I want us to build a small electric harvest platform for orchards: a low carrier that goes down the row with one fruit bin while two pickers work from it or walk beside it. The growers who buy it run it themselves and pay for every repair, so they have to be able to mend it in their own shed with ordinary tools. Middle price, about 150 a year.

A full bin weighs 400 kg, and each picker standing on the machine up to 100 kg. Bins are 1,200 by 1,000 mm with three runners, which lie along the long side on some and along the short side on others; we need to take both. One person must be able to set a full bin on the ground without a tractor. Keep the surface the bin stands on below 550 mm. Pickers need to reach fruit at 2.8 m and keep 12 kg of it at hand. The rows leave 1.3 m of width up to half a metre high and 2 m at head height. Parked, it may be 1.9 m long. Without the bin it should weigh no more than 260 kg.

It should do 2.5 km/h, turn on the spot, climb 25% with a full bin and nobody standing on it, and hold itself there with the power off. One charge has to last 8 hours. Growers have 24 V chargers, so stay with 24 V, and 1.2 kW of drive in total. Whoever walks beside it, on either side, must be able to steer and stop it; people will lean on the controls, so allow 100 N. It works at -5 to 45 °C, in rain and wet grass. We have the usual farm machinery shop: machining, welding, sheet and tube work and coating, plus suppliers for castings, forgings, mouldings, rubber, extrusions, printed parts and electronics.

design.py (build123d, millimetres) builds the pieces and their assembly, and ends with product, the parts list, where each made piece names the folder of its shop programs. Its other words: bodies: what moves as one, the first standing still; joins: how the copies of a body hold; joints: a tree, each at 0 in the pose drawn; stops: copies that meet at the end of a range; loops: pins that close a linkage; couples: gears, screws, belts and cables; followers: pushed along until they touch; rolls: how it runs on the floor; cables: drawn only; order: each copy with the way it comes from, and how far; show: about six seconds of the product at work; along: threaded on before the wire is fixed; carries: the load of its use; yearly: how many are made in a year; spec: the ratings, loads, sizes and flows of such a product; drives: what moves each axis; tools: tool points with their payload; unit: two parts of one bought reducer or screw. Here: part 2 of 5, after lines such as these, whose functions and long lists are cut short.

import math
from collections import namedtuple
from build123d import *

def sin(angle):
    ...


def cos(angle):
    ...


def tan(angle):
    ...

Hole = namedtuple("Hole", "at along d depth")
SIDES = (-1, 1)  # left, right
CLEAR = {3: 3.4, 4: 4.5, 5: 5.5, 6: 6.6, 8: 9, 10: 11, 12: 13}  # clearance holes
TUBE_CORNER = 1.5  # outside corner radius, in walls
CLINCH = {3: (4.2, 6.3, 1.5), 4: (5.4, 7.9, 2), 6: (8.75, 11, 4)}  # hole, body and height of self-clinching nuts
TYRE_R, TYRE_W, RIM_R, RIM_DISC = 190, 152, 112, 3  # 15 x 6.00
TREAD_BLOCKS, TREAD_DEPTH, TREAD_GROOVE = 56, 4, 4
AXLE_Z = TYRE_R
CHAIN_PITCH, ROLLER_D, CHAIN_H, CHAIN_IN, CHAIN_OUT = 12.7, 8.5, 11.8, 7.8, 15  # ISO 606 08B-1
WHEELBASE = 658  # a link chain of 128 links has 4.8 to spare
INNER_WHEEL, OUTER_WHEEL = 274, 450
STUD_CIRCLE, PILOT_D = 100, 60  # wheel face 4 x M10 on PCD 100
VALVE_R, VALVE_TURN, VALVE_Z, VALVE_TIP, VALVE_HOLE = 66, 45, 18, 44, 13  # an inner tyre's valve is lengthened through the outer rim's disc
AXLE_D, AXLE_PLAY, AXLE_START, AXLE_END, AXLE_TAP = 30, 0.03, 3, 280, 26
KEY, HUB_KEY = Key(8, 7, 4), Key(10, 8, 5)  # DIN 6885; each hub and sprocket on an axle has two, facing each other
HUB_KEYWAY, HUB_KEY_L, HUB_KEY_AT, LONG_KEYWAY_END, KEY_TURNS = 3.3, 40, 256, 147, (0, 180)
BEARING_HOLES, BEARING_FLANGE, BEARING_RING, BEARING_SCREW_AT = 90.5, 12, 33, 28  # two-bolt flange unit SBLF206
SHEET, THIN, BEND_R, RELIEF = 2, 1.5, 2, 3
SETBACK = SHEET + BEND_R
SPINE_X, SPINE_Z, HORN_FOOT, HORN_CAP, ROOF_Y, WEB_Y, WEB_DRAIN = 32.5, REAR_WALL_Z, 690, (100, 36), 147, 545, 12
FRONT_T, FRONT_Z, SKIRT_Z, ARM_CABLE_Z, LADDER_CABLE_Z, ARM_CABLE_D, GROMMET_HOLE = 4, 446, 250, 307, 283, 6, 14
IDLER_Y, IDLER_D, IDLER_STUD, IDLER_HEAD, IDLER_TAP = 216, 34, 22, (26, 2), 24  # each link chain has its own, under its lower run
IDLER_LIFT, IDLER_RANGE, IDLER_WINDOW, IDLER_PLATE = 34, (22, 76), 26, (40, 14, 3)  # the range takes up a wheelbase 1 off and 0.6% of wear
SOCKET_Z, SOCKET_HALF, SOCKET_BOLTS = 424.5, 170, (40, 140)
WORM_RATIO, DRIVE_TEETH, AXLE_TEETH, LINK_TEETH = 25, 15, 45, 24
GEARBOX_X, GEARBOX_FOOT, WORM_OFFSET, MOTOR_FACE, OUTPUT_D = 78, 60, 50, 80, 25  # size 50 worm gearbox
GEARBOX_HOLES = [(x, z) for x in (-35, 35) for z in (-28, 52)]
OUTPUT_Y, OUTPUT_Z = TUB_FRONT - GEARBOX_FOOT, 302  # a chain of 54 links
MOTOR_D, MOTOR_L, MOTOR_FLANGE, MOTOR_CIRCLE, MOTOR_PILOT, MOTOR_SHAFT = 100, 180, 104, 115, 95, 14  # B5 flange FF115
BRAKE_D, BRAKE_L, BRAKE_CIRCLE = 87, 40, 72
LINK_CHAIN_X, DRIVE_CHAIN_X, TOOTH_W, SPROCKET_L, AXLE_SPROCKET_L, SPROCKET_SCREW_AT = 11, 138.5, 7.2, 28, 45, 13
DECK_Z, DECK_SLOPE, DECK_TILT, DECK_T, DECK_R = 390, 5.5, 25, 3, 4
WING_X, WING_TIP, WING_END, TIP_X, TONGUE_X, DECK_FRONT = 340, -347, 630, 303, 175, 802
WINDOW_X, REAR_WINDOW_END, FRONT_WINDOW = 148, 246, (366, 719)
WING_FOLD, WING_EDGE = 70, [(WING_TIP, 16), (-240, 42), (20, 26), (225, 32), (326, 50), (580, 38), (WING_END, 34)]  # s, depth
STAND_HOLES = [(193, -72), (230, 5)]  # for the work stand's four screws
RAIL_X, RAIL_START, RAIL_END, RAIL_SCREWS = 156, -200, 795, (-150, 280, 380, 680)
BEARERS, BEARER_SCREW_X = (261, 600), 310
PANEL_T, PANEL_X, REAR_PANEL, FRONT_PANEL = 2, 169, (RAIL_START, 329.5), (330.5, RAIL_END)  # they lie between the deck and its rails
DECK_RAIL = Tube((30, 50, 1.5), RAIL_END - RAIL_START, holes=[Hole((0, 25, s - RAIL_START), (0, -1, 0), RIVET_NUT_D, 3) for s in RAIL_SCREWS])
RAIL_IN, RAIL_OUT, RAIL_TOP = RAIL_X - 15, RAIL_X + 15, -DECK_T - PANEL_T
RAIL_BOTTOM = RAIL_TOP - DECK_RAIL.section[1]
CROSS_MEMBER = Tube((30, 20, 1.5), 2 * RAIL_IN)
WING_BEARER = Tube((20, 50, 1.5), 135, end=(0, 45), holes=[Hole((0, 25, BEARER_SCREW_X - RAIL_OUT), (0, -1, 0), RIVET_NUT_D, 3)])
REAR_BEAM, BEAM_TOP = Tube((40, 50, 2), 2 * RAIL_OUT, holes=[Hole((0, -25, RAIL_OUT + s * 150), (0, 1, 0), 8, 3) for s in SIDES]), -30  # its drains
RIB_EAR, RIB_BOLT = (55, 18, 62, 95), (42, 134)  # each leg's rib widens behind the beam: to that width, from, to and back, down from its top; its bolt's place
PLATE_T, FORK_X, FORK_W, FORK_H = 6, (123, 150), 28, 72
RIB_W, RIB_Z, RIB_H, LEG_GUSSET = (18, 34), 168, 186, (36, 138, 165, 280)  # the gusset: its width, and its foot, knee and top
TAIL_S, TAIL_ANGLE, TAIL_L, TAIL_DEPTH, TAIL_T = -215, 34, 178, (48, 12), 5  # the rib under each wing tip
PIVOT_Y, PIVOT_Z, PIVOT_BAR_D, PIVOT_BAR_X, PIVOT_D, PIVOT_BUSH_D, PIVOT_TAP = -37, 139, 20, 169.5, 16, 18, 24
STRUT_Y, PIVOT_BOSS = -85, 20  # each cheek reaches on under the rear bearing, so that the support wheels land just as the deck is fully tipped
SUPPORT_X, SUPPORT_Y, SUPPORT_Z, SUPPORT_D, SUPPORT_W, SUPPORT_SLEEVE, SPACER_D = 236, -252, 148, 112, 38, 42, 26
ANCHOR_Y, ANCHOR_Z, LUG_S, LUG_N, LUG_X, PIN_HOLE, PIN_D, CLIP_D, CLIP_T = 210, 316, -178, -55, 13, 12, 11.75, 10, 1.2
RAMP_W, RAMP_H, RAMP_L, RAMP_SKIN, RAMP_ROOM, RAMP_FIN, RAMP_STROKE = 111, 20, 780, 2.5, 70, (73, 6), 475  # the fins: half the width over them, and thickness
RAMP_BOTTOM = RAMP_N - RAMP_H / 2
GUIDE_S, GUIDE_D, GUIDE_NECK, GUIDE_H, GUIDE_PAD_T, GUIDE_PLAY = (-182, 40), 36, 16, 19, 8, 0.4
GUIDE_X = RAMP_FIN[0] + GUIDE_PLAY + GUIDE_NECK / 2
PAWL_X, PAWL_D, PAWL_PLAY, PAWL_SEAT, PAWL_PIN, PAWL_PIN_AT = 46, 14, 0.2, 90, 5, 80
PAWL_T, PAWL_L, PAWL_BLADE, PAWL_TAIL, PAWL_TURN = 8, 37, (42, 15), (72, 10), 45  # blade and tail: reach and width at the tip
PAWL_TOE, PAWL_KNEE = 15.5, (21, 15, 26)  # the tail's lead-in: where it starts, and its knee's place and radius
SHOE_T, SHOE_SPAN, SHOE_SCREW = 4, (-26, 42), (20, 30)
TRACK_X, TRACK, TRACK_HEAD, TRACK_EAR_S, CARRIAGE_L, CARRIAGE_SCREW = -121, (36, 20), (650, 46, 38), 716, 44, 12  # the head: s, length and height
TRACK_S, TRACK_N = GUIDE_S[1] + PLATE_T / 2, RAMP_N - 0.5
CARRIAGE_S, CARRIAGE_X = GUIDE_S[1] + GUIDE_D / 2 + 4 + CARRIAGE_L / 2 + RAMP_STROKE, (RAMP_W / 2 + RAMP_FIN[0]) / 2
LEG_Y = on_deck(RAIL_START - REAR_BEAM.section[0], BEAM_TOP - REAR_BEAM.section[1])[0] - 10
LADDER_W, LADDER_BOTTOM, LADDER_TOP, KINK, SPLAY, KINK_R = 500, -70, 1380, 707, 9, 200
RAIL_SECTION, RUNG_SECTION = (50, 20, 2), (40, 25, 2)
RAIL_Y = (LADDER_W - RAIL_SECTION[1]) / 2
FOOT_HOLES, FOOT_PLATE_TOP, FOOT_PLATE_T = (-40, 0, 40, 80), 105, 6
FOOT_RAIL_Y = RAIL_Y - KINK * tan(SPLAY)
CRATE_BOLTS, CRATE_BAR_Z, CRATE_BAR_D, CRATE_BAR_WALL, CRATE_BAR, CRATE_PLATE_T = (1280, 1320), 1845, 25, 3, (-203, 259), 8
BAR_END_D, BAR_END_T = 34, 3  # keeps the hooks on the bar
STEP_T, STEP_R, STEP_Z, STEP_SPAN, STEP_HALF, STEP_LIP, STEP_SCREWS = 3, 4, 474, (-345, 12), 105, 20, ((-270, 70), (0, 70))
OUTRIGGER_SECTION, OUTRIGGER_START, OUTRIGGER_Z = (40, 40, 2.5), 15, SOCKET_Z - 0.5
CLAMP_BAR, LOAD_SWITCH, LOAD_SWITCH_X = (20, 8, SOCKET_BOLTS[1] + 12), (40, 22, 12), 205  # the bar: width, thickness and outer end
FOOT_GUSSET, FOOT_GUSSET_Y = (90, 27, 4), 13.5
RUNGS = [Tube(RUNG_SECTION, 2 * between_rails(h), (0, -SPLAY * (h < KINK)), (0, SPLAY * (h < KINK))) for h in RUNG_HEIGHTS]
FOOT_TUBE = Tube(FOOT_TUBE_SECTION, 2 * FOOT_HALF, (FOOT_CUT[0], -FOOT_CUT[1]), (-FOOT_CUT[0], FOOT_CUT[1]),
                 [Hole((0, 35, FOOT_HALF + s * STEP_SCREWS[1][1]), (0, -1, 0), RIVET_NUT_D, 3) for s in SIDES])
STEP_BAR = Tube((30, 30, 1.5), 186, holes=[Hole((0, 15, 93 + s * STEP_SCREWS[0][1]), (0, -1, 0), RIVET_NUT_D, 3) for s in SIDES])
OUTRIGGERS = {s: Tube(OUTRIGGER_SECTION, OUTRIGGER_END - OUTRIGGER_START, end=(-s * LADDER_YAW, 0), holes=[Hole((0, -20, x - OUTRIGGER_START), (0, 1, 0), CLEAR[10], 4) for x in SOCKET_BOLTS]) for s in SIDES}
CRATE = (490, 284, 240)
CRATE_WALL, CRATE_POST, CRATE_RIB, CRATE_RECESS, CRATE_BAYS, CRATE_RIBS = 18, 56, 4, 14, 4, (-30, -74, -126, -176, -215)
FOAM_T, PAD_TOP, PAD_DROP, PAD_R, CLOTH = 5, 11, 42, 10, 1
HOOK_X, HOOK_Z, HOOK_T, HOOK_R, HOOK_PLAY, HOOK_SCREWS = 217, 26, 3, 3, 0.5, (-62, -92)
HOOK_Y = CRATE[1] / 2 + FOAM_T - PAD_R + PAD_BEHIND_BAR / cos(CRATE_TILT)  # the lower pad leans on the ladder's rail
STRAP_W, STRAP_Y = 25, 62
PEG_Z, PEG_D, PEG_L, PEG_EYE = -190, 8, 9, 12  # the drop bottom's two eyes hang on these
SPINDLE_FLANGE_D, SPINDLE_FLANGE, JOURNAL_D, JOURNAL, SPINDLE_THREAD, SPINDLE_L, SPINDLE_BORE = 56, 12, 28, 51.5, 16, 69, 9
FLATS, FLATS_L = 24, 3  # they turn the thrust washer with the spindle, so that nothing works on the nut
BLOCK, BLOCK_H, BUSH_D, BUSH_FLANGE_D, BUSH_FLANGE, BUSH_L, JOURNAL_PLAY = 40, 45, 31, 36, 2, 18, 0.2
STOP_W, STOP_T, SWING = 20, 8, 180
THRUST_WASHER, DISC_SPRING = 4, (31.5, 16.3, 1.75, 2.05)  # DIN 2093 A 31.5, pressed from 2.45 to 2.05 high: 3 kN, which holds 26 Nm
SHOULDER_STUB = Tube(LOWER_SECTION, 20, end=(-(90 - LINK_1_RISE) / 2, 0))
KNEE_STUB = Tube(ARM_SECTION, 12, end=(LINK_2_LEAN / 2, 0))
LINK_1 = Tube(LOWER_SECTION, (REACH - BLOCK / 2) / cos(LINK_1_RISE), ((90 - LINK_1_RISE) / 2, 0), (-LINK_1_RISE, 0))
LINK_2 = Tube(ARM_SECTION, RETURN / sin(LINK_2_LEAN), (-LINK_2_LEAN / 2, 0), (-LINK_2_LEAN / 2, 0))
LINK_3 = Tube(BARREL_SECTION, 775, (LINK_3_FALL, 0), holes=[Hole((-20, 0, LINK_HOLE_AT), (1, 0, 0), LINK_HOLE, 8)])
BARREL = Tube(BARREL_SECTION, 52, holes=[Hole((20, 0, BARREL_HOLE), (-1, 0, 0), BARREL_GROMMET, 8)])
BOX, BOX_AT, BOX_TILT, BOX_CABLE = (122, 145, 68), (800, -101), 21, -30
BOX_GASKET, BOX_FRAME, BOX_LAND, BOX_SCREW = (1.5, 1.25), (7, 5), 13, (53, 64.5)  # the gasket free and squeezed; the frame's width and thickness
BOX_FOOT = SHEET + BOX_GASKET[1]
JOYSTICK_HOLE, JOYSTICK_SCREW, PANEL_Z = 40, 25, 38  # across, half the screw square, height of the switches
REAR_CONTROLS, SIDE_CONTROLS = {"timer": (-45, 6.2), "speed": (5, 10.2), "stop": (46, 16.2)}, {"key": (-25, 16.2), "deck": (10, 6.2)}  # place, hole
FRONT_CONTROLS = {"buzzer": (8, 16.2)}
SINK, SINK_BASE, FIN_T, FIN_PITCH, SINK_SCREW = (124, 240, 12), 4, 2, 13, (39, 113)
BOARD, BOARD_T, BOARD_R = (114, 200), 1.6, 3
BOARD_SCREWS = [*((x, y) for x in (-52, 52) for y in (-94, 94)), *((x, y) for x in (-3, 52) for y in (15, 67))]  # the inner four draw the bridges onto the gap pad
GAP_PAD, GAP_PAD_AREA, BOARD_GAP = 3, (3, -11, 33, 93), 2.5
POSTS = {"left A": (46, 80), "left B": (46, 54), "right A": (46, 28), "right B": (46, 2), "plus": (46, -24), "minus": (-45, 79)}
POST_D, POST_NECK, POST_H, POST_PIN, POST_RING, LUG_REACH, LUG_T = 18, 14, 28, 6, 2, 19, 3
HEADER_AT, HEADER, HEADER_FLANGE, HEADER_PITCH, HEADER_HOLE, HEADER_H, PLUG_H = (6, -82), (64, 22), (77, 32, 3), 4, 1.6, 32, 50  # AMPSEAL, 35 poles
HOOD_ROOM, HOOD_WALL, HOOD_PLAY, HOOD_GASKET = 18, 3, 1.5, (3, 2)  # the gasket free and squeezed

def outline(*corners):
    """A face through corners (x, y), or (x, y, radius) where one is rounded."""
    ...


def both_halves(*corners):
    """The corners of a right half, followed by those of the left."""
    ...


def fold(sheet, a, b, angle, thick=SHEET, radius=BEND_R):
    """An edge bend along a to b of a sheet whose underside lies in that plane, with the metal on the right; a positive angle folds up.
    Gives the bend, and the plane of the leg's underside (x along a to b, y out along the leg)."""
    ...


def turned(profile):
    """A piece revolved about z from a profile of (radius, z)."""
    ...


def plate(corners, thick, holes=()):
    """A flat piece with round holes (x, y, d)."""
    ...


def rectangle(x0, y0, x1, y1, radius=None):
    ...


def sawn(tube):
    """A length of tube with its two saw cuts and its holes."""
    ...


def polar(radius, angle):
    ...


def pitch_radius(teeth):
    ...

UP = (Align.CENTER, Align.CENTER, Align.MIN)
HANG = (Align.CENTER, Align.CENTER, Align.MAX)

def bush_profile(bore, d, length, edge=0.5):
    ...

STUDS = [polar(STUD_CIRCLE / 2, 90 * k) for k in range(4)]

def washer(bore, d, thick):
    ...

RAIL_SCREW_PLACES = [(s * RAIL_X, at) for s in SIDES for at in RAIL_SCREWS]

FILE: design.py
DECK_SCREWS = [*RAIL_SCREW_PLACES, *((s * BEARER_SCREW_X, at) for s in SIDES for at in BEARERS)]
DECK_COUNTERSINK = 9  # ISO 10642 M4


def make_deck():
    bottom = Plane.XY.offset(-DECK_T)
    with BuildPart() as deck:
        with BuildSketch(bottom):
            add(outline((0, REAR_WINDOW_END), (WINDOW_X, REAR_WINDOW_END, 8), (WINDOW_X, RAIL_START - 2, 4), (WINDOW_X + 14, RAIL_START - 8, 4), (WINDOW_X + 14, -252, 8), (TIP_X, WING_TIP, 10), (WING_X, WING_TIP),
                        (WING_X, WING_END), (TONGUE_X, WING_END, 10), (TONGUE_X, DECK_FRONT, 10), (0, DECK_FRONT)))
            add(outline(*rectangle(-WINDOW_X, FRONT_WINDOW[0], WINDOW_X, FRONT_WINDOW[1], 8)), mode=Mode.SUBTRACT)
            with Locations(STAND_HOLES):
                Circle(CLEAR[8] / 2, mode=Mode.SUBTRACT)
        extrude(amount=DECK_T)
        bend, leg = fold(bottom, (WING_X, WING_END), (WING_X, WING_TIP), -WING_FOLD, DECK_T, DECK_R)
        add(bend)
        with BuildSketch(leg):
            add(outline((0, 0), (WING_END - WING_TIP, 0), *((WING_END - s, depth, 8 if s in (WING_TIP, WING_END) else 60) for s, depth in WING_EDGE)))
        extrude(amount=DECK_T)
        mirror(about=Plane.YZ)
        with Locations(DECK_SCREWS):
            CounterSinkHole(CLEAR[4] / 2, DECK_COUNTERSINK / 2, DECK_T, 90)
    return deck.part


def panel(span):
    return plate(rectangle(-PANEL_X, span[0], PANEL_X, span[1], 3), PANEL_T, [(x, at, CLEAR[4]) for x, at in RAIL_SCREW_PLACES if span[0] < at < span[1]])


def make_rear_panel():
    return panel(REAR_PANEL)


def make_front_panel():
    return panel(FRONT_PANEL)


def make_deck_rail():
    return sawn(DECK_RAIL)


def make_cross_member():
    return sawn(CROSS_MEMBER)


def make_wing_bearer():
    return sawn(WING_BEARER)


def make_rear_beam():
    return sawn(REAR_BEAM)


def make_cheek():
    """Leg, low arm and strut in one plate, drawn in y and z. The deck tips about its front hole."""
    top = lambda y: DECK_Z + y * tan(DECK_SLOPE) - 11
    with BuildPart() as cheek:
        with BuildSketch():
            add(outline((20, top(20), 5), (LEG_Y, top(LEG_Y)), (LEG_Y, RIB_Z + 4, 3), (SUPPORT_Y - 22, SUPPORT_Z + 16, 14), (SUPPORT_Y - 22, SUPPORT_Z - 30, 16), (SUPPORT_Y + 24, SUPPORT_Z - 30, 16), (SUPPORT_Y + 32, SUPPORT_Z + 24, 10),
                        (STRUT_Y - 10, PIVOT_Z - PIVOT_BOSS, 25), (PIVOT_Y + PIVOT_BOSS, PIVOT_Z - PIVOT_BOSS, PIVOT_BOSS), (PIVOT_Y + PIVOT_BOSS, PIVOT_Z + PIVOT_BOSS, PIVOT_BOSS), (STRUT_Y + 22, PIVOT_Z + PIVOT_BOSS, 5),
                        (STRUT_Y + 22, 250, 40), (20, top(20) - 38, 5)))
            add(outline((-205, 200, 8), (STRUT_Y - 12, PIVOT_Z + 22, 8), (STRUT_Y - 8, 315, 10), (-145, 310, 10), (-162, 238, 30)), mode=Mode.SUBTRACT)
            for y, z, d in ((PIVOT_Y, PIVOT_Z, PIVOT_BUSH_D), (SUPPORT_Y, SUPPORT_Z, CLEAR[12])):
                with Locations((y, z)):
                    Circle(d / 2, mode=Mode.SUBTRACT)
        extrude(amount=PLATE_T)
    return cheek.part


def make_leg_rib():
    """Stiffens a leg sideways; its bolt plugs a thread for attachments."""
    (foot, top), (ear, upper, lower, waist), high = RIB_W, RIB_EAR, RIB_H - 10
    return plate([(0, 0), (0, high), (-top, high, 3), (-ear, high - upper, 6), (-ear, high - lower, 10), (-(foot + top) / 2, high - waist, 20), (-foot, 0, 3)], PLATE_T, [(-RIB_BOLT[0], RIB_BOLT[1], 8)])


def make_leg_gusset():
    """Braces the support wheel's spacer against the leg."""
    wide, foot, knee, top = LEG_GUSSET
    return plate([(0, foot), (wide, foot, 3), (wide, knee, 10), (5, top, 2), (0, top)], PLATE_T)


def make_tail_rib():
    """Carries a wing tip while the bin slides over it."""
    return plate([(0, 0), (0, -TAIL_DEPTH[0]), (TAIL_L, -TAIL_DEPTH[1], 6), (TAIL_L, 0)], TAIL_T)


def make_fork_prong():
    """Two pairs of these keep the bin's middle runner from sliding sideways."""
    return plate([(0, 0), (FORK_W, 0), (FORK_W - 6, FORK_H, 7), (4, FORK_H, 7)], PLATE_T, [(FORK_W / 2 - 1, FORK_H - 28, 8)])


def make_actuator_lug():
    reach = LUG_S - RAIL_START
    return plate([(0, -22), (reach + 15, -15, 14), (reach + 15, 15, 14), (0, 22)], PLATE_T, [(reach, 0, PIN_HOLE)])


SPACER_START = RAIL_OUT + PLATE_T
SPACER_PROFILE = bush_profile(12.5, SPACER_D, SUPPORT_X - SUPPORT_SLEEVE / 2 - SPACER_START)


def make_wheel_spacer():
    return turned(SPACER_PROFILE)


def pin_profile(grip):
    """A headed pin with the groove for a DIN 6799 clip; its shank runs down from z = 0."""
    r, groove = PIN_D / 2, -grip - 0.3
    return [(0, 4), (8.5, 4), (9, 3.5), (9, 0), (r, 0), (r, groove), (CLIP_D / 2, groove), (CLIP_D / 2, groove - CLIP_T - 0.1), (r, groove - CLIP_T - 0.1), (r, groove - 4), (r - 0.7, groove - 4.7), (0, groove - 4.7)]


ANCHOR_GRIP, ROD_GRIP = 2 * (SPINE_X + THIN), 2 * (LUG_X + PLATE_T)


def make_anchor_pin():
    return turned(pin_profile(ANCHOR_GRIP))


def make_rod_pin():
    return turned(pin_profile(ROD_GRIP))


# ======== Ramp. Its z runs forward from its tip, its y points up.
RAMP_SECTION = both_halves((RAMP_FIN[0], -RAMP_H / 2), (RAMP_FIN[0], RAMP_FIN[1] - RAMP_H / 2), (RAMP_W / 2, RAMP_FIN[1] - RAMP_H / 2), (RAMP_W / 2, RAMP_H / 2 - 1), (RAMP_W / 2 - 1, RAMP_H / 2))
RAMP_HOLLOWS = [rectangle(-RAMP_ROOM / 2, RAMP_SKIN - RAMP_H / 2, RAMP_ROOM / 2, RAMP_H / 2 - RAMP_SKIN),
                *([(s * PAWL_X + x, y) for x, y in (polar(PAWL_D / 2 - 0.1, 22.5 + 45 * k) for k in range(8))] for s in SIDES)]
PAWL_PINS = [(s * (PAWL_X - PAWL_D / 2), PAWL_PIN_AT) for s in SIDES]  # x and z, as the next two
SHOE_SCREWS = [(s * SHOE_SCREW[0], SHOE_SCREW[1]) for s in SIDES]
CARRIAGE_SCREWS = [(CARRIAGE_X, CARRIAGE_S - RAIL_START + s * CARRIAGE_SCREW) for s in SIDES]
PAWL_SEAT_L = PAWL_SEAT + 3
COUNTERSINK = {5: 11.3, 6: 13.5}  # ISO 10642


def make_ramp():
    """A length of extruded section. Run right out under a full bin it bends at 145 MPa."""
    under = lambda places: [Plane((x, -RAMP_H / 2, z), z_dir=(0, -1, 0)).location for x, z in places]
    with BuildPart() as ramp:
        with BuildSketch():
            add(outline(*RAMP_SECTION))
            for hollow in RAMP_HOLLOWS:
                add(outline(*hollow), mode=Mode.SUBTRACT)
        extrude(amount=RAMP_L)
        with Locations([(s * PAWL_X, 0) for s in SIDES]):
            Cylinder(PAWL_D / 2, PAWL_SEAT_L, align=UP, mode=Mode.SUBTRACT)
        for places, d, deep in ((PAWL_PINS, PAWL_PIN, RAMP_H), (SHOE_SCREWS, 5, RAMP_SKIN)):
            with Locations(under(places)):
                Cylinder(d / 2, deep, align=HANG, mode=Mode.SUBTRACT)
        with Locations(under(CARRIAGE_SCREWS)):
            CounterSinkHole(CLEAR[6] / 2, COUNTERSINK[6] / 2, RAMP_FIN[1], 90)
    return ramp.part


def make_ramp_shoe():
    """Takes the ground under the ramp's tip; its two edges stop the pawls' tails. Its y runs forward, and its countersinks lie at the top."""
    half = PAWL_X + (RAMP_H / 2 * cos(PAWL_TURN) - PAWL_T / 2) / sin(PAWL_TURN)
    with BuildPart() as shoe:
        add(plate(both_halves((half, SHOE_SPAN[0], 2), (half, 6, 4), (SHOE_SCREW[0] + 10, SHOE_SPAN[1], 6)), SHOE_T))
        with Locations([(x, y, SHOE_T) for x, y in SHOE_SCREWS]):
            CounterSinkHole(CLEAR[5] / 2, COUNTERSINK[5] / 2, SHOE_T, 90)
    return shoe.part


PAWL_R, PAWL_SHAFT_L = (PAWL_D - PAWL_PLAY) / 2, PAWL_SEAT + PAWL_L - PAWL_BLADE[1]


def make_bin_pawl():
    """A see-saw on a lengthwise shaft (x outward, y rearward). Once it is clear of the beam and of the runner, its heavy tail falls and its blade stands up behind the bin,
    whose thrust runs along the shaft and cannot turn it. The ground lays it flat and so lets the bin go; as the ramp comes in, the beam lifts the tail by its curved edge, which is steep near the shaft."""
    face = PAWL_L - PAWL_BLADE[1]
    return plate([(PAWL_R, face), (PAWL_R, 1), (PAWL_TOE, 1), PAWL_KNEE, (PAWL_TAIL[0], PAWL_L - PAWL_TAIL[1], 4), (PAWL_TAIL[0], PAWL_L, 3), (-PAWL_BLADE[0], PAWL_L, 3), (-PAWL_BLADE[0], face, 2)], PAWL_T)


PAWL_GROOVE = (PAWL_D - PAWL_PIN - 0.2, PAWL_SEAT - PAWL_PIN_AT - PAWL_PIN / 2 - 0.2, PAWL_SEAT - PAWL_PIN_AT + PAWL_PIN / 2 + 0.2)  # its diameter, from and to
PAWL_PROFILE = [(0, 0), (PAWL_R - 0.7, 0), (PAWL_R, 0.7), (PAWL_R, PAWL_GROOVE[1]), *((PAWL_GROOVE[0] / 2, z) for z in PAWL_GROOVE[1:]), (PAWL_R, PAWL_GROOVE[2]), (PAWL_R, PAWL_SHAFT_L), (0, PAWL_SHAFT_L)]


def make_pawl_shaft():
    """A pin through the ramp lies in its groove."""
    return turned(PAWL_PROFILE)


GUIDE_GROOVE = (RAMP_BOTTOM - BEAM_TOP, RAMP_BOTTOM - BEAM_TOP + RAMP_FIN[1] + GUIDE_PLAY)
GUIDE_PROFILE = [(CLEAR[8] / 2, 0), (GUIDE_D / 2, 0), (GUIDE_D / 2, GUIDE_GROOVE[0]), *((GUIDE_NECK / 2, z) for z in GUIDE_GROOVE), (GUIDE_D / 2, GUIDE_GROOVE[1]), (GUIDE_D / 2, GUIDE_H - 3),
                 (GUIDE_D / 2 - 6, GUIDE_H), (CLEAR[8] / 2, GUIDE_H)]


def make_ramp_guide():
    """One of the ramp's fins slides in its groove."""
    return turned(GUIDE_PROFILE)


def make_guide_pad():
    return plate(rectangle(-GUIDE_D / 2, -GUIDE_D / 2, GUIDE_D / 2, GUIDE_D / 2, 6), GUIDE_PAD_T, [(0, 0, 8)])


def make_guide_rib():
    """Carries a pad from the whole depth of a deck rail."""
    shelf, step, tip = BEAM_TOP - GUIDE_PAD_T, GUIDE_X + GUIDE_D / 2, GUIDE_X - 8
    return plate([(RAIL_IN, RAIL_BOTTOM), (RAIL_IN, RAIL_TOP - 1), (step + 10, RAIL_TOP - 1, 4), (step + 2, BEAM_TOP + 2), (step, BEAM_TOP), (step, shelf), (tip, shelf), (tip, shelf - 6), (step, RAIL_BOTTOM)], PLATE_T,
                 [(-TRACK_X, TRACK_N, CLEAR[8])])


# ======== Ladders, steps and crates
KINK_TANGENT = KINK_R * tan(SPLAY / 2)
RAIL_FOOT = Plane((0, FOOT_RAIL_Y, 0), (1, 0, 0), (0, sin(SPLAY), cos(SPLAY)))  # z along the lower part of the rail
SLEEVE_D, SLEEVE_L = 12, RAIL_SECTION[1]  # a sleeve passes both walls and takes the screw's clamping force
RAIL_FACES = [*((RAIL_FOOT.from_local_coords((0, RAIL_SECTION[1] / 2, h)), -RAIL_FOOT.y_dir) for h in FOOT_HOLES), *((Vector(0, LADDER_W / 2, h), Vector(0, -1, 0)) for h in CRATE_BOLTS)]
RAIL_HOLES = [Hole(at, way, SLEEVE_D + 0.5, RAIL_SECTION[1]) for at, way in RAIL_FACES]


def make_ladder_rail():
    w, h, wall = RAIL_SECTION
    with BuildPart() as rail:
        with BuildLine(Plane.YZ):
            FilletPolyline((FOOT_RAIL_Y + LADDER_BOTTOM * tan(SPLAY), LADDER_BOTTOM), (RAIL_Y, KINK), (RAIL_Y, LADDER_TOP), radius=KINK_R)
        with BuildSketch(RAIL_FOOT.offset(LADDER_BOTTOM / cos(SPLAY))):
            RectangleRounded(w, h, TUBE_CORNER * wall)
            RectangleRounded(w - 2 * wall, h - 2 * wall, (TUBE_CORNER - 1) * wall, mode=Mode.SUBTRACT)
        sweep()
        for hole in RAIL_HOLES:
            with BuildSketch(Plane(hole.at, z_dir=hole.along)):
                Circle(hole.d / 2)
            extrude(amount=hole.depth, mode=Mode.SUBTRACT)
    return rail.part


def make_first_rung():
    return sawn(RUNGS[0])


def make_second_rung():
    return sawn(RUNGS[1])


def make_third_rung():
    return sawn(RUNGS[2])


def make_upper_rung():
    return sawn(RUNGS[3])


def make_left_outrigger():
    return sawn(OUTRIGGERS[-1])


def make_right_outrigger():
    return sawn(OUTRIGGERS[1])


CLAMP_BAR_HOLES = [(x, 0, 10) for x in SOCKET_BOLTS]


def make_clamp_bar():
    """Lies on an outrigger's floor."""
    wide, thick, end = CLAMP_BAR
    return plate(rectangle(OUTRIGGER_START + 3, -wide / 2, end, wide / 2, 2), thick, CLAMP_BAR_HOLES)


def make_foot_tube():
    return sawn(FOOT_TUBE)


def make_step_bar():
    return sawn(STEP_BAR)


FOOT_PLATE_HOLES = [(0, h, 8) for h in FOOT_HOLES]


def make_foot_plate():
    return plate([(-25, -84, 3), (32, -84, 3), (25, -10), (25, FOOT_PLATE_TOP, 12), (-25, FOOT_PLATE_TOP, 12)], FOOT_PLATE_T, FOOT_PLATE_HOLES)


def make_foot_gusset():
    long, high, thick = FOOT_GUSSET
    return plate([(0, 0), (0, high), (-8, high), (-long, 4), (-long, 0)], thick)


def make_step():
    flat, lip = STEP_HALF - STEP_T - STEP_R, (STEP_SPAN[0] + 32, -28)
    with BuildPart() as step:
        with BuildSketch():
            add(outline((STEP_SPAN[0], 0), (STEP_SPAN[1] + 8, 0), (STEP_SPAN[1] + 8, flat - 4, 5), (lip[1], flat - 4), (lip[1], flat), (lip[0], flat), (lip[0], flat - 4), (STEP_SPAN[0], flat - 4, 28)))
            with Locations(list(STEP_SCREWS)):
                Circle(CLEAR[4] / 2, mode=Mode.SUBTRACT)
        extrude(amount=STEP_T)
        bend, leg = fold(Plane.XY, (lip[0], flat), (lip[1], flat), -90, STEP_T, STEP_R)
        add(bend)
        with BuildSketch(leg):
            depth = STEP_LIP - STEP_T - STEP_R
            add(outline((0, 0), (lip[1] - lip[0], 0), (lip[1] - lip[0], depth, 4), (0, depth, 4)))
        extrude(amount=STEP_T)
        mirror(about=Plane.XZ)
    return step.part


def make_crate_bar():
    return washer(CRATE_BAR_D - 2 * CRATE_BAR_WALL, CRATE_BAR_D, CRATE_BAR[1] - CRATE_BAR[0])


def make_bar_end():
    """Its hole vents the bar for welding and baking."""
    return washer(5, BAR_END_D, BAR_END_T)


def make_crate_bar_plate():
    return plate(both_halves((12, -13, 6), (20, 40, 20), (20, 112, 6)), CRATE_PLATE_T, [(0, h - CRATE_BOLTS[0], CLEAR[8]) for h in CRATE_BOLTS])


HOOK_BLADE = 15  # from the screws to the start of the bend


def make_crate_hook():
    """Its foot lies on the crate's wall (x along it, y up, z out of it), and its blade hangs on the bar."""
    low, high = HOOK_SCREWS[1] - 12, HOOK_SCREWS[0] + 12
    out, r = HOOK_Y - CRATE[1] / 2 - HOOK_T - HOOK_R, CRATE_BAR_D / 2 + HOOK_PLAY
    with BuildPart() as hook:
        with BuildSketch():
            add(outline((-11, low, 4), (HOOK_BLADE, low), (HOOK_BLADE, high), (-11, high, 4)))
            with Locations([(0, z) for z in HOOK_SCREWS]):
                Circle(CLEAR[5] / 2, mode=Mode.SUBTRACT)
        extrude(amount=HOOK_T)
        bend, leg = fold(Plane.XY, (HOOK_BLADE, high), (HOOK_BLADE, low), 90, HOOK_T, HOOK_R)
        add(bend)
        with BuildSketch(leg):
            top, seat = high - HOOK_Z - r - 10.5, high - HOOK_Z + HOOK_PLAY
            add(outline((0, 0), (high - low, 0), (high - low, out - r, 6), (seat, out - r), (seat, out + r), (seat + 14, out + r + 1, 2), (seat + 14, out + r + 10, 4),
                        (top, out + r + 10, 20), (top, 0.5, 18), (0, 0.5)))
            with Locations((seat, out)):
                Circle(r, mode=Mode.SUBTRACT)
        extrude(amount=HOOK_T)
    return hook.part


def pad(grow):
    """The solid that the foam round a crate's rim fills, grown by so much."""
    with BuildPart() as ring:
        with BuildSketch(Plane.XY.offset(-PAD_DROP)):
            out = FOAM_T + grow
            RectangleRounded(CRATE[0] + 2 * out, CRATE[1] + 2 * out, 16 + out)
            RectangleRounded(CRATE[0] - 2 * (CRATE_WALL + out), CRATE[1] - 2 * (CRATE_WALL + out), 14 - out, mode=Mode.SUBTRACT)
        extrude(amount=PAD_DROP + PAD_TOP + grow)
        fillet(ring.edges().group_by(Axis.Z)[-1], PAD_R + grow)
    return ring.part


def make_pad_cover():
    with BuildPart() as cover:
        add(pad(CLOTH))
        add(pad(0), mode=Mode.SUBTRACT)
    return cover.part


STRAP_L = CRATE[2] - 2 * PAD_DROP + 50


def make_crate_strap():
    return plate(rectangle(-STRAP_W / 2, -STRAP_L / 2, STRAP_W / 2, STRAP_L / 2), CLOTH)


FLAP_R, FLAP_X, FLAP_EAR, FLAP_TAB = PAD_R + CLOTH, CRATE[0] / 2 - 10, 17, (70, 62)
FLAP_FOLD = CRATE[1] + FOAM_T - PAD_R  # from the sewn edge to where it turns up round the lower pad
FLAP_EYE = FLAP_FOLD + math.pi / 2 * (FLAP_R + CLOTH / 2) + PEG_Z + CRATE[2] + PAD_TOP - PAD_R - (PEG_EYE - PEG_D) / 2
FLAP_HEM, FLAP_HANG = FLAP_EYE - 14, 38


def drop_bottom(*folds):
    """A crate's drop bottom, sewn along y = 0. It covers the opening, turns up in front and hangs by two eyes on the crate's pegs; a tug at each lets the fruit out. folds: (from, to, angle)."""
    ear = [(HOOK_X - FLAP_EAR - 8, -FLAP_HEM), (HOOK_X - FLAP_EAR, -FLAP_EYE - FLAP_EAR, 12), (FLAP_X, -FLAP_EYE - FLAP_EAR, 12)]
    tab = [(-FLAP_X, 12 - FLAP_FOLD), (-FLAP_X - 20, 12 - FLAP_FOLD), (-FLAP_X - FLAP_TAB[1], 30 - FLAP_FOLD, 6), (-FLAP_X - 20, FLAP_TAB[0] - FLAP_FOLD), (-FLAP_X, FLAP_TAB[0] - FLAP_FOLD)]
    with BuildSketch() as blank:
        add(outline(*both_halves(*ear, (FLAP_X, 0))))
        add(outline(*tab))
        with Locations([(s * HOOK_X, -FLAP_EYE) for s in SIDES]):
            Circle(PEG_EYE / 2, mode=Mode.SUBTRACT)
    flat = blank.sketch.face()
    with BuildPart() as flap:
        for a, b, angle in folds:
            line, allowance = Plane(a, Vector(b) - Vector(a), (0, 0, 1)), math.radians(abs(angle)) * (FLAP_R + CLOTH / 2)
            beyond = Pos(0, -allowance) * line.to_local_coords(flat.split(Plane(line.from_local_coords((0, allowance)), z_dir=line.y_dir), Keep.TOP))
            flat = flat.split(Plane(a, z_dir=line.y_dir), Keep.BOTTOM)
            start, end = sorted(v.X for v in beyond.vertices() if abs(v.Y) < 1e-4)
            bend, leg = fold(Plane.XY, line.from_local_coords((start, 0)), line.from_local_coords((end, 0)), angle, CLOTH, FLAP_R)
            add(bend)
            extrude(leg.location * Pos(-start, 0) * beyond, CLOTH, leg.z_dir)
        extrude(flat, CLOTH, (0, 0, 1))
    return flap.part


def make_open_flap():
    return drop_bottom(((-25, -FLAP_HEM), (-FLAP_X, -150), -150), ((FLAP_X, -130), (15, -FLAP_HEM), -110))


def make_shut_flap():
    return drop_bottom(((FLAP_X, -FLAP_FOLD), (-FLAP_X, -FLAP_FOLD), 90), ((-FLAP_X - 0.5, -FLAP_FOLD), (-FLAP_X - 0.5, 0), -80))


# ======== Control arm
JOURNAL_R, SPINDLE_RELIEF = (JOURNAL_D - JOURNAL_PLAY) / 2, (2.5, 13.6)  # width and diameter
SPINDLE_MOUTH = 0.7  # both ends of the bore are eased for the cable
SPINDLE_PROFILE = [(SPINDLE_BORE / 2 + SPINDLE_MOUTH, -SPINDLE_FLANGE), (SPINDLE_FLANGE_D / 2 - 0.5, -SPINDLE_FLANGE), (SPINDLE_FLANGE_D / 2, 0.5 - SPINDLE_FLANGE), (SPINDLE_FLANGE_D / 2, -STOP_T), (BUSH_FLANGE_D / 2, -STOP_T),
                   (BUSH_FLANGE_D / 2, 0), (JOURNAL_R, 0), (JOURNAL_R, JOURNAL - 0.4), (JOURNAL_R - 0.4, JOURNAL), (SPINDLE_RELIEF[1] / 2, JOURNAL), (SPINDLE_RELIEF[1] / 2, JOURNAL + SPINDLE_RELIEF[0]),
                   (SPINDLE_THREAD / 2, JOURNAL + SPINDLE_RELIEF[0]), (SPINDLE_THREAD / 2, SPINDLE_L - 1), (SPINDLE_THREAD / 2 - 1, SPINDLE_L), (SPINDLE_BORE / 2 + SPINDLE_MOUTH, SPINDLE_L),
                   (SPINDLE_BORE / 2, SPINDLE_L - SPINDLE_MOUTH / tan(30)), (SPINDLE_BORE / 2, SPINDLE_MOUTH / tan(30) - SPINDLE_FLANGE)]
BLOCK_END = BUSH_FLANGE + BLOCK_H


def make_spindle():
    """Hollow for the cable."""
    with BuildPart() as spindle:
        add(turned(SPINDLE_PROFILE))
        with Locations([(0, s * (FLATS + JOURNAL_D) / 2, JOURNAL - FLATS_L) for s in SIDES]):
            Box(JOURNAL_D, JOURNAL_D, FLATS_L, align=UP, mode=Mode.SUBTRACT)
    return spindle.part


def make_stop_sector():
    """Welded round the spindle's collar."""
    with BuildPart() as sector:
        with BuildSketch():
            Circle(SPINDLE_FLANGE_D / 2)
            Circle(BUSH_FLANGE_D / 2 + 0.1, mode=Mode.SUBTRACT)
            split(bisect_by=Plane.YZ.offset(-STOP_W / 2), keep=Keep.BOTTOM)
        extrude(amount=STOP_T)
    return sector.part


def make_stop_lug():
    return plate(rectangle(-STOP_W / 2, 1 - STOP_T, STOP_W / 2, BLOCK_END, 1), STOP_T)


def make_thrust_washer():
    with BuildPart() as ring:
        with BuildSketch():
            Circle(BUSH_FLANGE_D / 2)
        extrude(amount=THRUST_WASHER)
        with BuildSketch():
            Circle(JOURNAL_R + 0.2)
            Rectangle(BUSH_FLANGE_D, FLATS + 0.4, mode=Mode.INTERSECT)
        extrude(amount=THRUST_WASHER, mode=Mode.SUBTRACT)
    return ring.part


def make_shoulder_lug():
    """The stop lug's steel twin on the chassis."""
    return make_stop_lug()


def make_shoulder_block():
    """The swivel block's steel twin on the chassis."""
    return make_swivel_block()


def make_swivel_block():
    with BuildPart() as block:
        Box(BLOCK, BLOCK, BLOCK_H, align=UP)
        Cylinder(BUSH_D / 2, BLOCK_H, align=UP, mode=Mode.SUBTRACT)
    return block.part


BUSH_PROFILE = [(JOURNAL_D / 2 + 0.6, 0), (BUSH_FLANGE_D / 2, 0), (BUSH_FLANGE_D / 2, BUSH_FLANGE), (BUSH_D / 2 + 0.04, BUSH_FLANGE), (BUSH_D / 2 + 0.04, BUSH_FLANGE + BUSH_L - 0.5), (BUSH_D / 2 - 0.5, BUSH_FLANGE + BUSH_L),
                (JOURNAL_D / 2, BUSH_FLANGE + BUSH_L), (JOURNAL_D / 2, 0.6)]


def make_friction_bush():
    return turned(BUSH_PROFILE)


def make_shoulder_stub():
    return sawn(SHOULDER_STUB)


def make_knee_stub():
    return sawn(KNEE_STUB)


def make_lower_link():
    return sawn(LINK_1)


def make_middle_link():
    return sawn(LINK_2)


def make_upper_link():
    return sawn(LINK_3)


def make_swivel_barrel():
    return sawn(BARREL)


def make_box_gusset():
    """Drawn in the box's x and z."""
    return plate([(-50, 0), (35, 0), (35, -6, 3), (-8, -36, 5), (-42, -42, 5)], SHEET)


STRIP_AT, STRIP_W, STRIP_POLES = (-45.5, 47), 12, 12  # the terminal strip's x, and half the distance of its screws
BOX_SCREWS = [(i * BOX_SCREW[0], j * BOX_SCREW[1]) for i in SIDES for j in SIDES]
BOX_X, BOX_Y = BOX[0] / 2 - SHEET, BOX[1] / 2 - SHEET  # inside


def make_box_base():
    return plate(rectangle(-BOX[0] / 2, -BOX[1] / 2, BOX[0] / 2, BOX[1] / 2, 1), SHEET,
                 [(BOX_CABLE, 0, GROMMET_HOLE), *((STRIP_AT[0], s * STRIP_AT[1], CLINCH[3][0]) for s in SIDES), *((x, y, CLEAR[4]) for x, y in BOX_SCREWS)])


def box_ring(out, thick, hole):
    x, y = BOX_X - BOX_FRAME[0], BOX_Y - BOX_FRAME[0]
    land_x, land_y = BOX_X - BOX_LAND, BOX_Y - BOX_LAND
    with BuildPart() as ring:
        add(plate(rectangle(-BOX_X - out, -BOX_Y - out, BOX_X + out, BOX_Y + out), thick, [(*at, hole) for at in BOX_SCREWS]))
        add(plate(both_halves((land_x, -y), (land_x, -land_y, 4), (x, -land_y), (x, land_y), (land_x, land_y, 4), (land_x, y)), thick), mode=Mode.SUBTRACT)
    return ring.part


def make_box_frame():
    """Welded into the box's mouth."""
    return box_ring(0, BOX_FRAME[1], 4)


def make_box_gasket():
    return box_ring(SHEET, BOX_GASKET[0], CLEAR[4])

def make_control_box():
    """Rear wall, top and front wall from one blank; +x faces the rear, +y the right. Its sides are welded in all round."""
    x, y, top, depth = BOX[0] / 2 - SETBACK, BOX[1] / 2, Plane.XY.offset(BOX[2] - SHEET), BOX[2] - SETBACK
    with BuildPart() as box:
        with BuildSketch(top):
            Rectangle(2 * x, 2 * y)
            Circle(JOYSTICK_HOLE / 2, mode=Mode.SUBTRACT)
            with GridLocations(2 * JOYSTICK_SCREW, 2 * JOYSTICK_SCREW, 2, 2):
                Circle(CLEAR[3] / 2, mode=Mode.SUBTRACT)
        extrude(amount=SHEET)
        for s, controls in zip(SIDES, (FRONT_CONTROLS, REAR_CONTROLS)):
            bend, leg = fold(top, (s * x, s * y), (s * x, -s * y), -90)
            add(bend)
            with BuildSketch(leg):
                add(outline(*rectangle(0, 0, 2 * y, depth - BOX_FOOT)))
                for at, d in controls.values():
                    with Locations((y - s * at, depth - PANEL_Z)):
                        Circle(d / 2, mode=Mode.SUBTRACT)
            extrude(amount=SHEET)
    return box.part


def box_side(controls):
    """Drawn in the box's x and z."""
    return plate(both_halves((BOX_X, BOX_FOOT), (BOX_X, BOX[2] - SHEET, BEND_R)), SHEET, [(at, PANEL_Z, d) for at, d in controls])


def make_left_box_side():
    return box_side([])


def make_right_box_side():
    return box_side(SIDE_CONTROLS.values())


# ======== Controller
BOARD_EDGE = rectangle(-BOARD[0] / 2, -BOARD[1] / 2, BOARD[0] / 2, BOARD[1] / 2, BOARD_R)
SINK_SCREWS = [(i * SINK_SCREW[0], j * SINK_SCREW[1]) for i in SIDES for j in SIDES]
FINS = [FIN_PITCH * (k - 4.5) for k in range(10)]
SINK_SECTION = [(SINK[0] / 2, 0), (-SINK[0] / 2, 0), (-SINK[0] / 2, -SINK_BASE), *(c for x in FINS for c in ((x - FIN_T / 2, -SINK_BASE), (x - FIN_T / 2, -SINK[2]), (x + FIN_T / 2, -SINK[2]), (x + FIN_T / 2, -SINK_BASE))), (SINK[0] / 2, -SINK_BASE)]


def make_heat_sink():
    with BuildPart() as sink:
        with BuildSketch(Plane.XZ):
            add(outline(*SINK_SECTION))
        extrude(amount=SINK[1] / 2, both=True)
        for places, d in ((BOARD_SCREWS, 3), (SINK_SCREWS, CLEAR[6])):
            with Locations(places):
                Cylinder(d / 2, SINK_BASE, align=HANG, mode=Mode.SUBTRACT)
    return sink.part


def make_gap_pad():
    """Carries the heat from under the bridges into the sink, to which it sticks; the board squeezes it by a sixth."""
    return plate(rectangle(*GAP_PAD_AREA, 3), GAP_PAD)


HEADER_PINS = [((k - (count - 1) / 2) * HEADER_PITCH, row * HEADER_PITCH) for row, count in ((1, 12), (0, 11), (-1, 12)) for k in range(count)]


def make_controller_board():
    return plate(BOARD_EDGE, BOARD_T, [*((x, y, 3.2) for x, y in BOARD_SCREWS), *((x, y, POST_PIN + 0.2) for x, y in POSTS.values()),
                                       *((HEADER_AT[0] + x, HEADER_AT[1] + y, HEADER_HOLE) for x, y in HEADER_PINS)])


HOOD_H, HOOD_INSIDE = BOARD_GAP + BOARD_T + HOOD_ROOM + HOOD_WALL, [size + 2 * HOOD_PLAY for size in BOARD]


def make_hood_gasket():
    with BuildPart() as gasket:
        with BuildSketch():
            RectangleRounded(*(size + 2 * HOOD_WALL for size in HOOD_INSIDE), 4 + HOOD_WALL)
            RectangleRounded(*HOOD_INSIDE, 4, mode=Mode.SUBTRACT)
        extrude(amount=HOOD_GASKET[0])
    return gasket.part


def make_controller_hood():
    """Shuts the board in: it presses its gasket onto the sink, and bears on an O-ring round each post and on the header's seal."""
    with BuildPart() as hood:
        with BuildSketch(Plane.XY.offset(HOOD_GASKET[1])):
            RectangleRounded(*(size + 2 * HOOD_WALL for size in HOOD_INSIDE), 4 + HOOD_WALL)
        extrude(amount=HOOD_H - HOOD_GASKET[1])
        chamfer(hood.edges().group_by(Axis.Z)[-1], 1)
        with BuildSketch():
            RectangleRounded(*HOOD_INSIDE, 4)
        extrude(amount=HOOD_H - HOOD_WALL, mode=Mode.SUBTRACT)
        with BuildSketch(Plane.XY.offset(BOARD_GAP + BOARD_T)):
            with Locations(BOARD_SCREWS):
                Circle(3.7)
        extrude(amount=HOOD_ROOM)
        with BuildSketch(Plane.XY.offset(HOOD_H)):
            with Locations(BOARD_SCREWS):
                Circle(CLEAR[3] / 2)
            with Locations(list(POSTS.values())):
                Circle(POST_NECK / 2 + 0.3)
            with Locations(HEADER_AT):
                RectangleRounded(HEADER[0] + 1, HEADER[1] + 1, 4.5)
        extrude(amount=-HOOD_ROOM - HOOD_WALL, mode=Mode.SUBTRACT)
    return hood.part


# ======== Bought units
RIM_WELL, RIM_SEAT, RIM_T = 88, 102, 2
VALVE_STEM = Plane((*polar(RIM_WELL + 2, VALVE_TURN), VALVE_Z), z_dir=polar(-1, VALVE_TURN))
RIM_SKIN = [(RIM_R, 64), (RIM_SEAT + 2, 62), (RIM_SEAT, 58), (RIM_SEAT, 42), (RIM_WELL, 30)]  # the side that the tyre lies on


def across(*corners):
    """The corners above the wheel's middle plane, followed by those below."""
    return [*corners, *((c[0], -c[1], *c[2:]) for c in reversed(corners))]


def make_tyre():
    """Turf tyre with its tube and angled valve."""
    half = TYRE_W / 2
    skin = [(RIM_R + 4, 67), (132, half, 40), (158, half, 40), (182, 68, 20), (TYRE_R, 30, 100)]
    rows = [(-57, 30, 0), (-28, 26, 0.5), (0, 26, 0), (28, 26, 0.5), (57, 30, 0)]  # middle, width, stagger
    with BuildPart() as tyre:
        with BuildSketch(Plane.XZ):
            add(outline(*across(*reversed(RIM_SKIN), *skin)))
            add(outline(*across((RIM_WELL + 4, 26), (RIM_SEAT + 8, 50, 8), (140, half - 8, 20), (174, half - 12, 15), (TYRE_R - 12, 20))), mode=Mode.SUBTRACT)
            with Locations([(TYRE_R, z) for z in (-14, 14)] + [(TYRE_R - 2.5, z) for z in (-42, 42)]):
                Rectangle(2 * TREAD_DEPTH, TREAD_GROOVE, mode=Mode.SUBTRACT)
        revolve(axis=Axis.Z)
        for z, width, stagger in rows:
            shoulder = abs(z) > 50
            with Locations((0, 0, z + math.copysign(2, z) * shoulder)), PolarLocations(TYRE_R - (3 if shoulder else 0.5), TREAD_BLOCKS, stagger * 360 / TREAD_BLOCKS):
                Box(2 * TREAD_DEPTH + 4 * shoulder, TREAD_GROOVE + 1, width + 2, rotation=(0, -math.copysign(14, z) * shoulder, 0), mode=Mode.SUBTRACT)
        with BuildSketch(VALVE_STEM):
            Circle(3.5)
        extrude(amount=RIM_WELL + 2 - VALVE_R)
        with Locations((*polar(VALVE_R, VALVE_TURN), VALVE_Z - 4)):
            Cylinder(4, VALVE_TIP - VALVE_Z + 4, align=UP)
    return tyre.part


def make_rim():
    inside = [(RIM_WELL - RIM_T, 31), (RIM_SEAT - RIM_T, 43), (RIM_SEAT - RIM_T, 59, 4), (RIM_SEAT + 1, 65, 3), (RIM_R, 66.5)]
    with BuildPart() as rim:
        with BuildSketch(Plane.XZ):
            add(outline(*across((PILOT_D / 2 + 0.15, RIM_DISC / 2), (RIM_WELL - RIM_T, RIM_DISC / 2, 12), *inside, *RIM_SKIN)))
        revolve(axis=Axis.Z)
        with Locations(STUDS):
            Cylinder(CLEAR[10] / 2, RIM_DISC, mode=Mode.SUBTRACT)
        with Locations(polar(-VALVE_R, VALVE_TURN)):
            Cylinder(VALVE_HOLE / 2, RIM_DISC, mode=Mode.SUBTRACT)
        with BuildSketch(VALVE_STEM):
            Circle(3.8)
        extrude(amount=8, mode=Mode.SUBTRACT)
    return rim.part


VALVE_THREAD = 7


def make_valve_extension():
    """z = 0 is the valve's tip."""
    end = OUTER_WHEEL - INNER_WHEEL + 14 - VALVE_TIP
    return turned([(0, 0), (4, 0), (4, -VALVE_THREAD), (5.5, -VALVE_THREAD), (5.5, 7), (3.5, 9), (3.5, end - 8), (4.5, end - 8), (4.5, end, 1), (0, end)])


def make_support_tyre():
    return turned(across((38, SUPPORT_W / 2), (SUPPORT_D / 2, SUPPORT_W / 2, 9)))


def make_support_rim():
    return turned(across((9.05, SUPPORT_SLEEVE / 2 - 2.2), (15, SUPPORT_SLEEVE / 2 - 2.2), (18, 9, 3), (32, 9, 3), (35, SUPPORT_W / 2 + 1), (40, SUPPORT_W / 2 + 1), (40, SUPPORT_W / 2), (38, SUPPORT_W / 2)))


def make_support_sleeve():
    return turned(across((6.1, SUPPORT_SLEEVE / 2), (12, SUPPORT_SLEEVE / 2), (12, SUPPORT_SLEEVE / 2 - 2), (9, SUPPORT_SLEEVE / 2 - 2)))


RING_PROFILE = [(AXLE_D / 2, 3), (20, 3), (20, 7), (24, 7), (24, 17), (20, 17), (20, BEARING_RING), (AXLE_D / 2, BEARING_RING)]
RING_SCREW_TURN = 50


def make_bearing_housing():
    with BuildPart() as housing:
        with BuildSketch():
            add(outline((72, 0, 11), (0, 42, 36), (-72, 0, 11), (0, -42, 36)))
            with GridLocations(BEARING_HOLES, 0, 2, 1):
                Circle(CLEAR[10] / 2, mode=Mode.SUBTRACT)
        extrude(amount=BEARING_FLANGE)
        add(turned([(0, 1), (35.5, 1), (34, 22, 3), (0, 22)]))
        add(turned([(0, 0), (20.05, 0), (20.05, 6.95), (24.05, 6.95), (24.05, 17.05), (20.05, 17.05), (20.05, 22), (0, 22)]), mode=Mode.SUBTRACT)
    return housing.part


def make_bearing_insert():
    with BuildPart() as ring:
        add(turned(RING_PROFILE))
        with BuildSketch(Plane((0, 0, BEARING_SCREW_AT), z_dir=(0, 1, 0))):
            Circle(3)
        extrude(amount=21, mode=Mode.SUBTRACT)
    return ring.part


def sprocket(teeth, bore, hub_d, length, keyways, windows=0):
    """A tooth gap lies opposite the first keyway."""
    r, step = pitch_radius(teeth), 360 / teeth
    gaps = [270 + k * step for k in range(teeth)]
    flank = lambda angle, s: Vector(r + 4, s * (ROLLER_D / 2 + 2.1)).rotate(Axis.Z, angle)
    root = lambda angle, s: Vector(r - 1.5, s * (ROLLER_D / 2 - 0.1)).rotate(Axis.Z, angle)
    edges = []
    for angle in gaps:
        edges += [Edge.make_line(flank(angle, -1), root(angle, -1)), Edge.make_three_point_arc(root(angle, -1), polar(r - ROLLER_D / 2 - 0.03, angle), root(angle, 1)),
                  Edge.make_line(root(angle, 1), flank(angle, 1)), Edge.make_line(flank(angle, 1), flank(angle + step, -1))]
    with BuildPart() as wheel:
        with BuildSketch():
            add(Face(Wire(edges)))
            if windows:
                with PolarLocations((r + hub_d / 2) / 2 - 3, windows):
                    Circle((r - hub_d / 2) / 2 - 11, mode=Mode.SUBTRACT)
        extrude(amount=TOOTH_W / 2, both=True)
        Cylinder(hub_d / 2, length - TOOTH_W / 2, align=UP)
        Cylinder(bore / 2, 2 * length, mode=Mode.SUBTRACT)
        with Locations([Rot(0, 0, turn) for turn in keyways]):
            Box(KEY.w, bore / 2 + HUB_KEYWAY, 2 * length, align=(Align.CENTER, Align.MIN, Align.CENTER), mode=Mode.SUBTRACT)
            with Locations(Pos(0, 0, SPROCKET_SCREW_AT) * Rot(-90, 0, 0)):
                Cylinder(3, hub_d / 2 + 1, align=UP, mode=Mode.SUBTRACT)
    return wheel.part


def chain_rollers(far, teeth, far_teeth):
    """The rollers' places round a sprocket at the origin, which has one at its bottom, and a second at far."""
    r, far_r, gap = pitch_radius(teeth), pitch_radius(far_teeth), math.hypot(*far)
    way, wrap = math.degrees(math.atan2(far[1], far[0])), math.degrees(math.acos((r - far_r) / gap))
    arcs = (360 - 2 * wrap) * teeth / 360, 2 * wrap * far_teeth / 360
    links = round(sum(arcs) + 2 * gap * sin(wrap) / CHAIN_PITCH)
    run = (links - sum(arcs)) / 2
    near_at, far_at = lambda a: Vector(*polar(r, a)), lambda a: Vector(*far) + Vector(*polar(far_r, a))
    places = []
    for k in range(links):
        at = ((270 - way - wrap) * teeth / 360 + k) % links
        if at < arcs[0]:
            places.append(near_at(way + wrap + at * 360 / teeth))
        elif (at := at - arcs[0]) < run:
            places.append(near_at(way - wrap) + (far_at(way - wrap) - near_at(way - wrap)) * (at / run))
        elif (at := at - run) < arcs[1]:
            places.append(far_at(way - wrap + at * 360 / far_teeth))
        else:
            places.append(far_at(way + wrap) + (near_at(way + wrap) - far_at(way + wrap)) * ((at - arcs[1]) / run))
    return places


DRIVE_REACH = (OUTPUT_Y - WHEELBASE, OUTPUT_Z - AXLE_Z)
DRIVE_ROLLERS = chain_rollers(DRIVE_REACH, AXLE_TEETH, DRIVE_TEETH)
LINK_ROLLERS = [at + Vector(0, IDLER_LIFT * max(0, min((at.X - ROLLER_D) / (IDLER_Y - ROLLER_D), (WHEELBASE - at.X) / (WHEELBASE - IDLER_Y))) * (at.Y < 0)) for at in chain_rollers((WHEELBASE, 0), LINK_TEETH, LINK_TEETH)]


def chain(rollers):
    """Rollers between two rows of waisted side plates."""
    links = list(zip(rollers, rollers[1:] + rollers[:1]))
    normals = [(b - a).normalized().cross(Vector(0, 0, 1)) for a, b in links]
    rims = []
    for s in SIDES:
        waists = [(a + b) / 2 + n * (s * ROLLER_D / 2) for (a, b), n in zip(links, normals)]
        rims.append(Wire([Edge.make_three_point_arc(waists[k - 1], at + (normals[k - 1] + normals[k]).normalized() * (s * CHAIN_H / 2), waists[k]) for k, at in enumerate(rollers)]))
    with BuildPart() as loop:
        for z in (-CHAIN_OUT / 2, CHAIN_IN / 2):
            with BuildSketch(Plane.XY.offset(z)):
                add(Face(rims[1], [rims[0]]))
            extrude(amount=(CHAIN_OUT - CHAIN_IN) / 2, dir=(0, 0, 1))
        with Locations(rollers):
            Cylinder(ROLLER_D / 2, CHAIN_IN)
    return loop.part


def key(size, length, round_ends):
    """DIN 6885, form A or B: along z, standing on y = 0."""
    with BuildPart() as piece:
        with BuildSketch(Plane((0, 0, 0), (0, 0, 1), (0, 1, 0))):
            (SlotOverall if round_ends else Rectangle)(length, size.w)
        extrude(amount=size.h)
    return piece.part


MOTOR_SCREWS = [polar(MOTOR_CIRCLE / 2, 45 + 90 * k) for k in range(4)]
BRAKE_SCREWS = [polar(BRAKE_CIRCLE / 2, 30 + 120 * k) for k in range(3)]
INPUT = Plane((0, -MOTOR_FACE, WORM_OFFSET), (-1, 0, 0), (0, 1, 0))  # the gearbox's input flange; z points into the box
WORM_PROFILE = [(0, 3), (14, 3), (14, 40), (9, 40), (9, 55), (11.5, 55), (11.5, 105), (9, 105), (9, 132), (0, 132)]
WORM_WHEEL_PROFILE = across((0, 43), (20, 43), (20, 11), (38, 11))


def grown(profile, play=0.05):
    return [(r + play * (r > 0), z) for r, z in profile]


def make_gearbox_case():
    with BuildPart() as case:
        with BuildSketch(Plane.YZ):
            Circle(56)
            add(outline(*rectangle(-62, 20, GEARBOX_FOOT - 2, 78, 10)))
        extrude(amount=34, both=True)
        with BuildSketch(Plane.YZ):
            Circle(44)
            add(outline(*rectangle(GEARBOX_FOOT - 18, -40, GEARBOX_FOOT, 64, 3)))
        extrude(amount=43, both=True)
        with Locations([(x, -5, 78) for x in range(-24, 25, 12)]):  # cooling ribs
            Box(3, 90, 12)
        with BuildSketch(INPUT):
            RectangleRounded(MOTOR_FLANGE, MOTOR_FLANGE, 12)
        extrude(amount=14)
        with Locations(INPUT):
            Cylinder(30, 24, align=UP)
            Cylinder(MOTOR_PILOT / 2, 3, align=UP, mode=Mode.SUBTRACT)
            add(turned(grown([(0, 0), (14, 0), (14, 41), (13, 41), (13, 106), (9, 106), (9, 132.1), (0, 132.1)])), mode=Mode.SUBTRACT)
            with Locations(MOTOR_SCREWS):
                Cylinder(4, 14, align=UP, mode=Mode.SUBTRACT)
        with Locations(Plane.YZ):
            add(turned(across((0, 47), (20.05, 47), (20.05, 11.1), (24, 11.1), (24, 24), (42, 24))), mode=Mode.SUBTRACT)
        with BuildSketch(Plane.XZ.offset(-GEARBOX_FOOT)):
            with Locations(GEARBOX_HOLES):
                Circle(4)
        extrude(amount=18, mode=Mode.SUBTRACT)
    return case.part


def make_worm():
    with BuildPart() as worm:
        add(turned(WORM_PROFILE))
        Cylinder(MOTOR_SHAFT / 2, 32, align=UP, mode=Mode.SUBTRACT)
        with Locations((0, MOTOR_SHAFT / 2)):
            Box(5, 4.6, 32, align=UP, mode=Mode.SUBTRACT)
    return worm.part


OUTPUT_SHOULDER = DRIVE_CHAIN_X - GEARBOX_X - TOOTH_W / 2


def make_worm_wheel():
    with BuildPart() as wheel:
        add(turned(WORM_WHEEL_PROFILE))
        add(turned([(0, 0), (16, 0), (16, OUTPUT_SHOULDER), (OUTPUT_D / 2, OUTPUT_SHOULDER), (OUTPUT_D / 2, OUTPUT_SHOULDER + SPROCKET_L), (0, OUTPUT_SHOULDER + SPROCKET_L)]))
        with Locations((0, OUTPUT_D / 2 - KEY.depth, OUTPUT_SHOULDER + SPROCKET_L / 2)):
            add(key(KEY, SPROCKET_L, False), mode=Mode.SUBTRACT)
    return wheel.part


ROTOR_PROFILE = [(0, 30), (7, 30), (7, -25), (33, -25), (33, -125), (18, -130), (18, -155), (7, -155), (7, -MOTOR_L - 22), (0, -MOTOR_L - 22)]
MOTOR_BOX = (50, 18, 56, -137)  # terminal box, underneath: across, high, long, middle


def make_motor_stator():
    r = MOTOR_D / 2
    with BuildPart() as stator:
        add(turned([(7.05, 2.5), (MOTOR_PILOT / 2, 2.5), (MOTOR_PILOT / 2, 0), (r, 0), (r, -22), (r - 1, -22), (r - 1, -128), (r, -128), (r, -MOTOR_L, 4), (7.05, -MOTOR_L), (7.05, -155.1), (22, -155.1), (22, -135), (34, -135), (34, -24.9), (7.05, -24.9)]))
        with BuildSketch():
            RectangleRounded(MOTOR_FLANGE, MOTOR_FLANGE, 12)
            Circle(r - 5, mode=Mode.SUBTRACT)
            with Locations(MOTOR_SCREWS):
                Circle(CLEAR[8] / 2, mode=Mode.SUBTRACT)
        extrude(amount=-8)
        with Locations((0, 6 - r - MOTOR_BOX[1] / 2, MOTOR_BOX[3])):
            Box(MOTOR_BOX[0], MOTOR_BOX[1] + 4, MOTOR_BOX[2])
        with Locations([(x, y, -MOTOR_L) for x, y in BRAKE_SCREWS]):
            Cylinder(2, 13, align=UP, mode=Mode.SUBTRACT)
    return stator.part


def make_motor_rotor():
    with BuildPart() as rotor:
        add(turned(ROTOR_PROFILE))
        with Locations([(0, MOTOR_SHAFT / 2, z) for z in (17, -MOTOR_L - 12)]):  # its two keys
            Box(5, 4, 20)
    return rotor.part
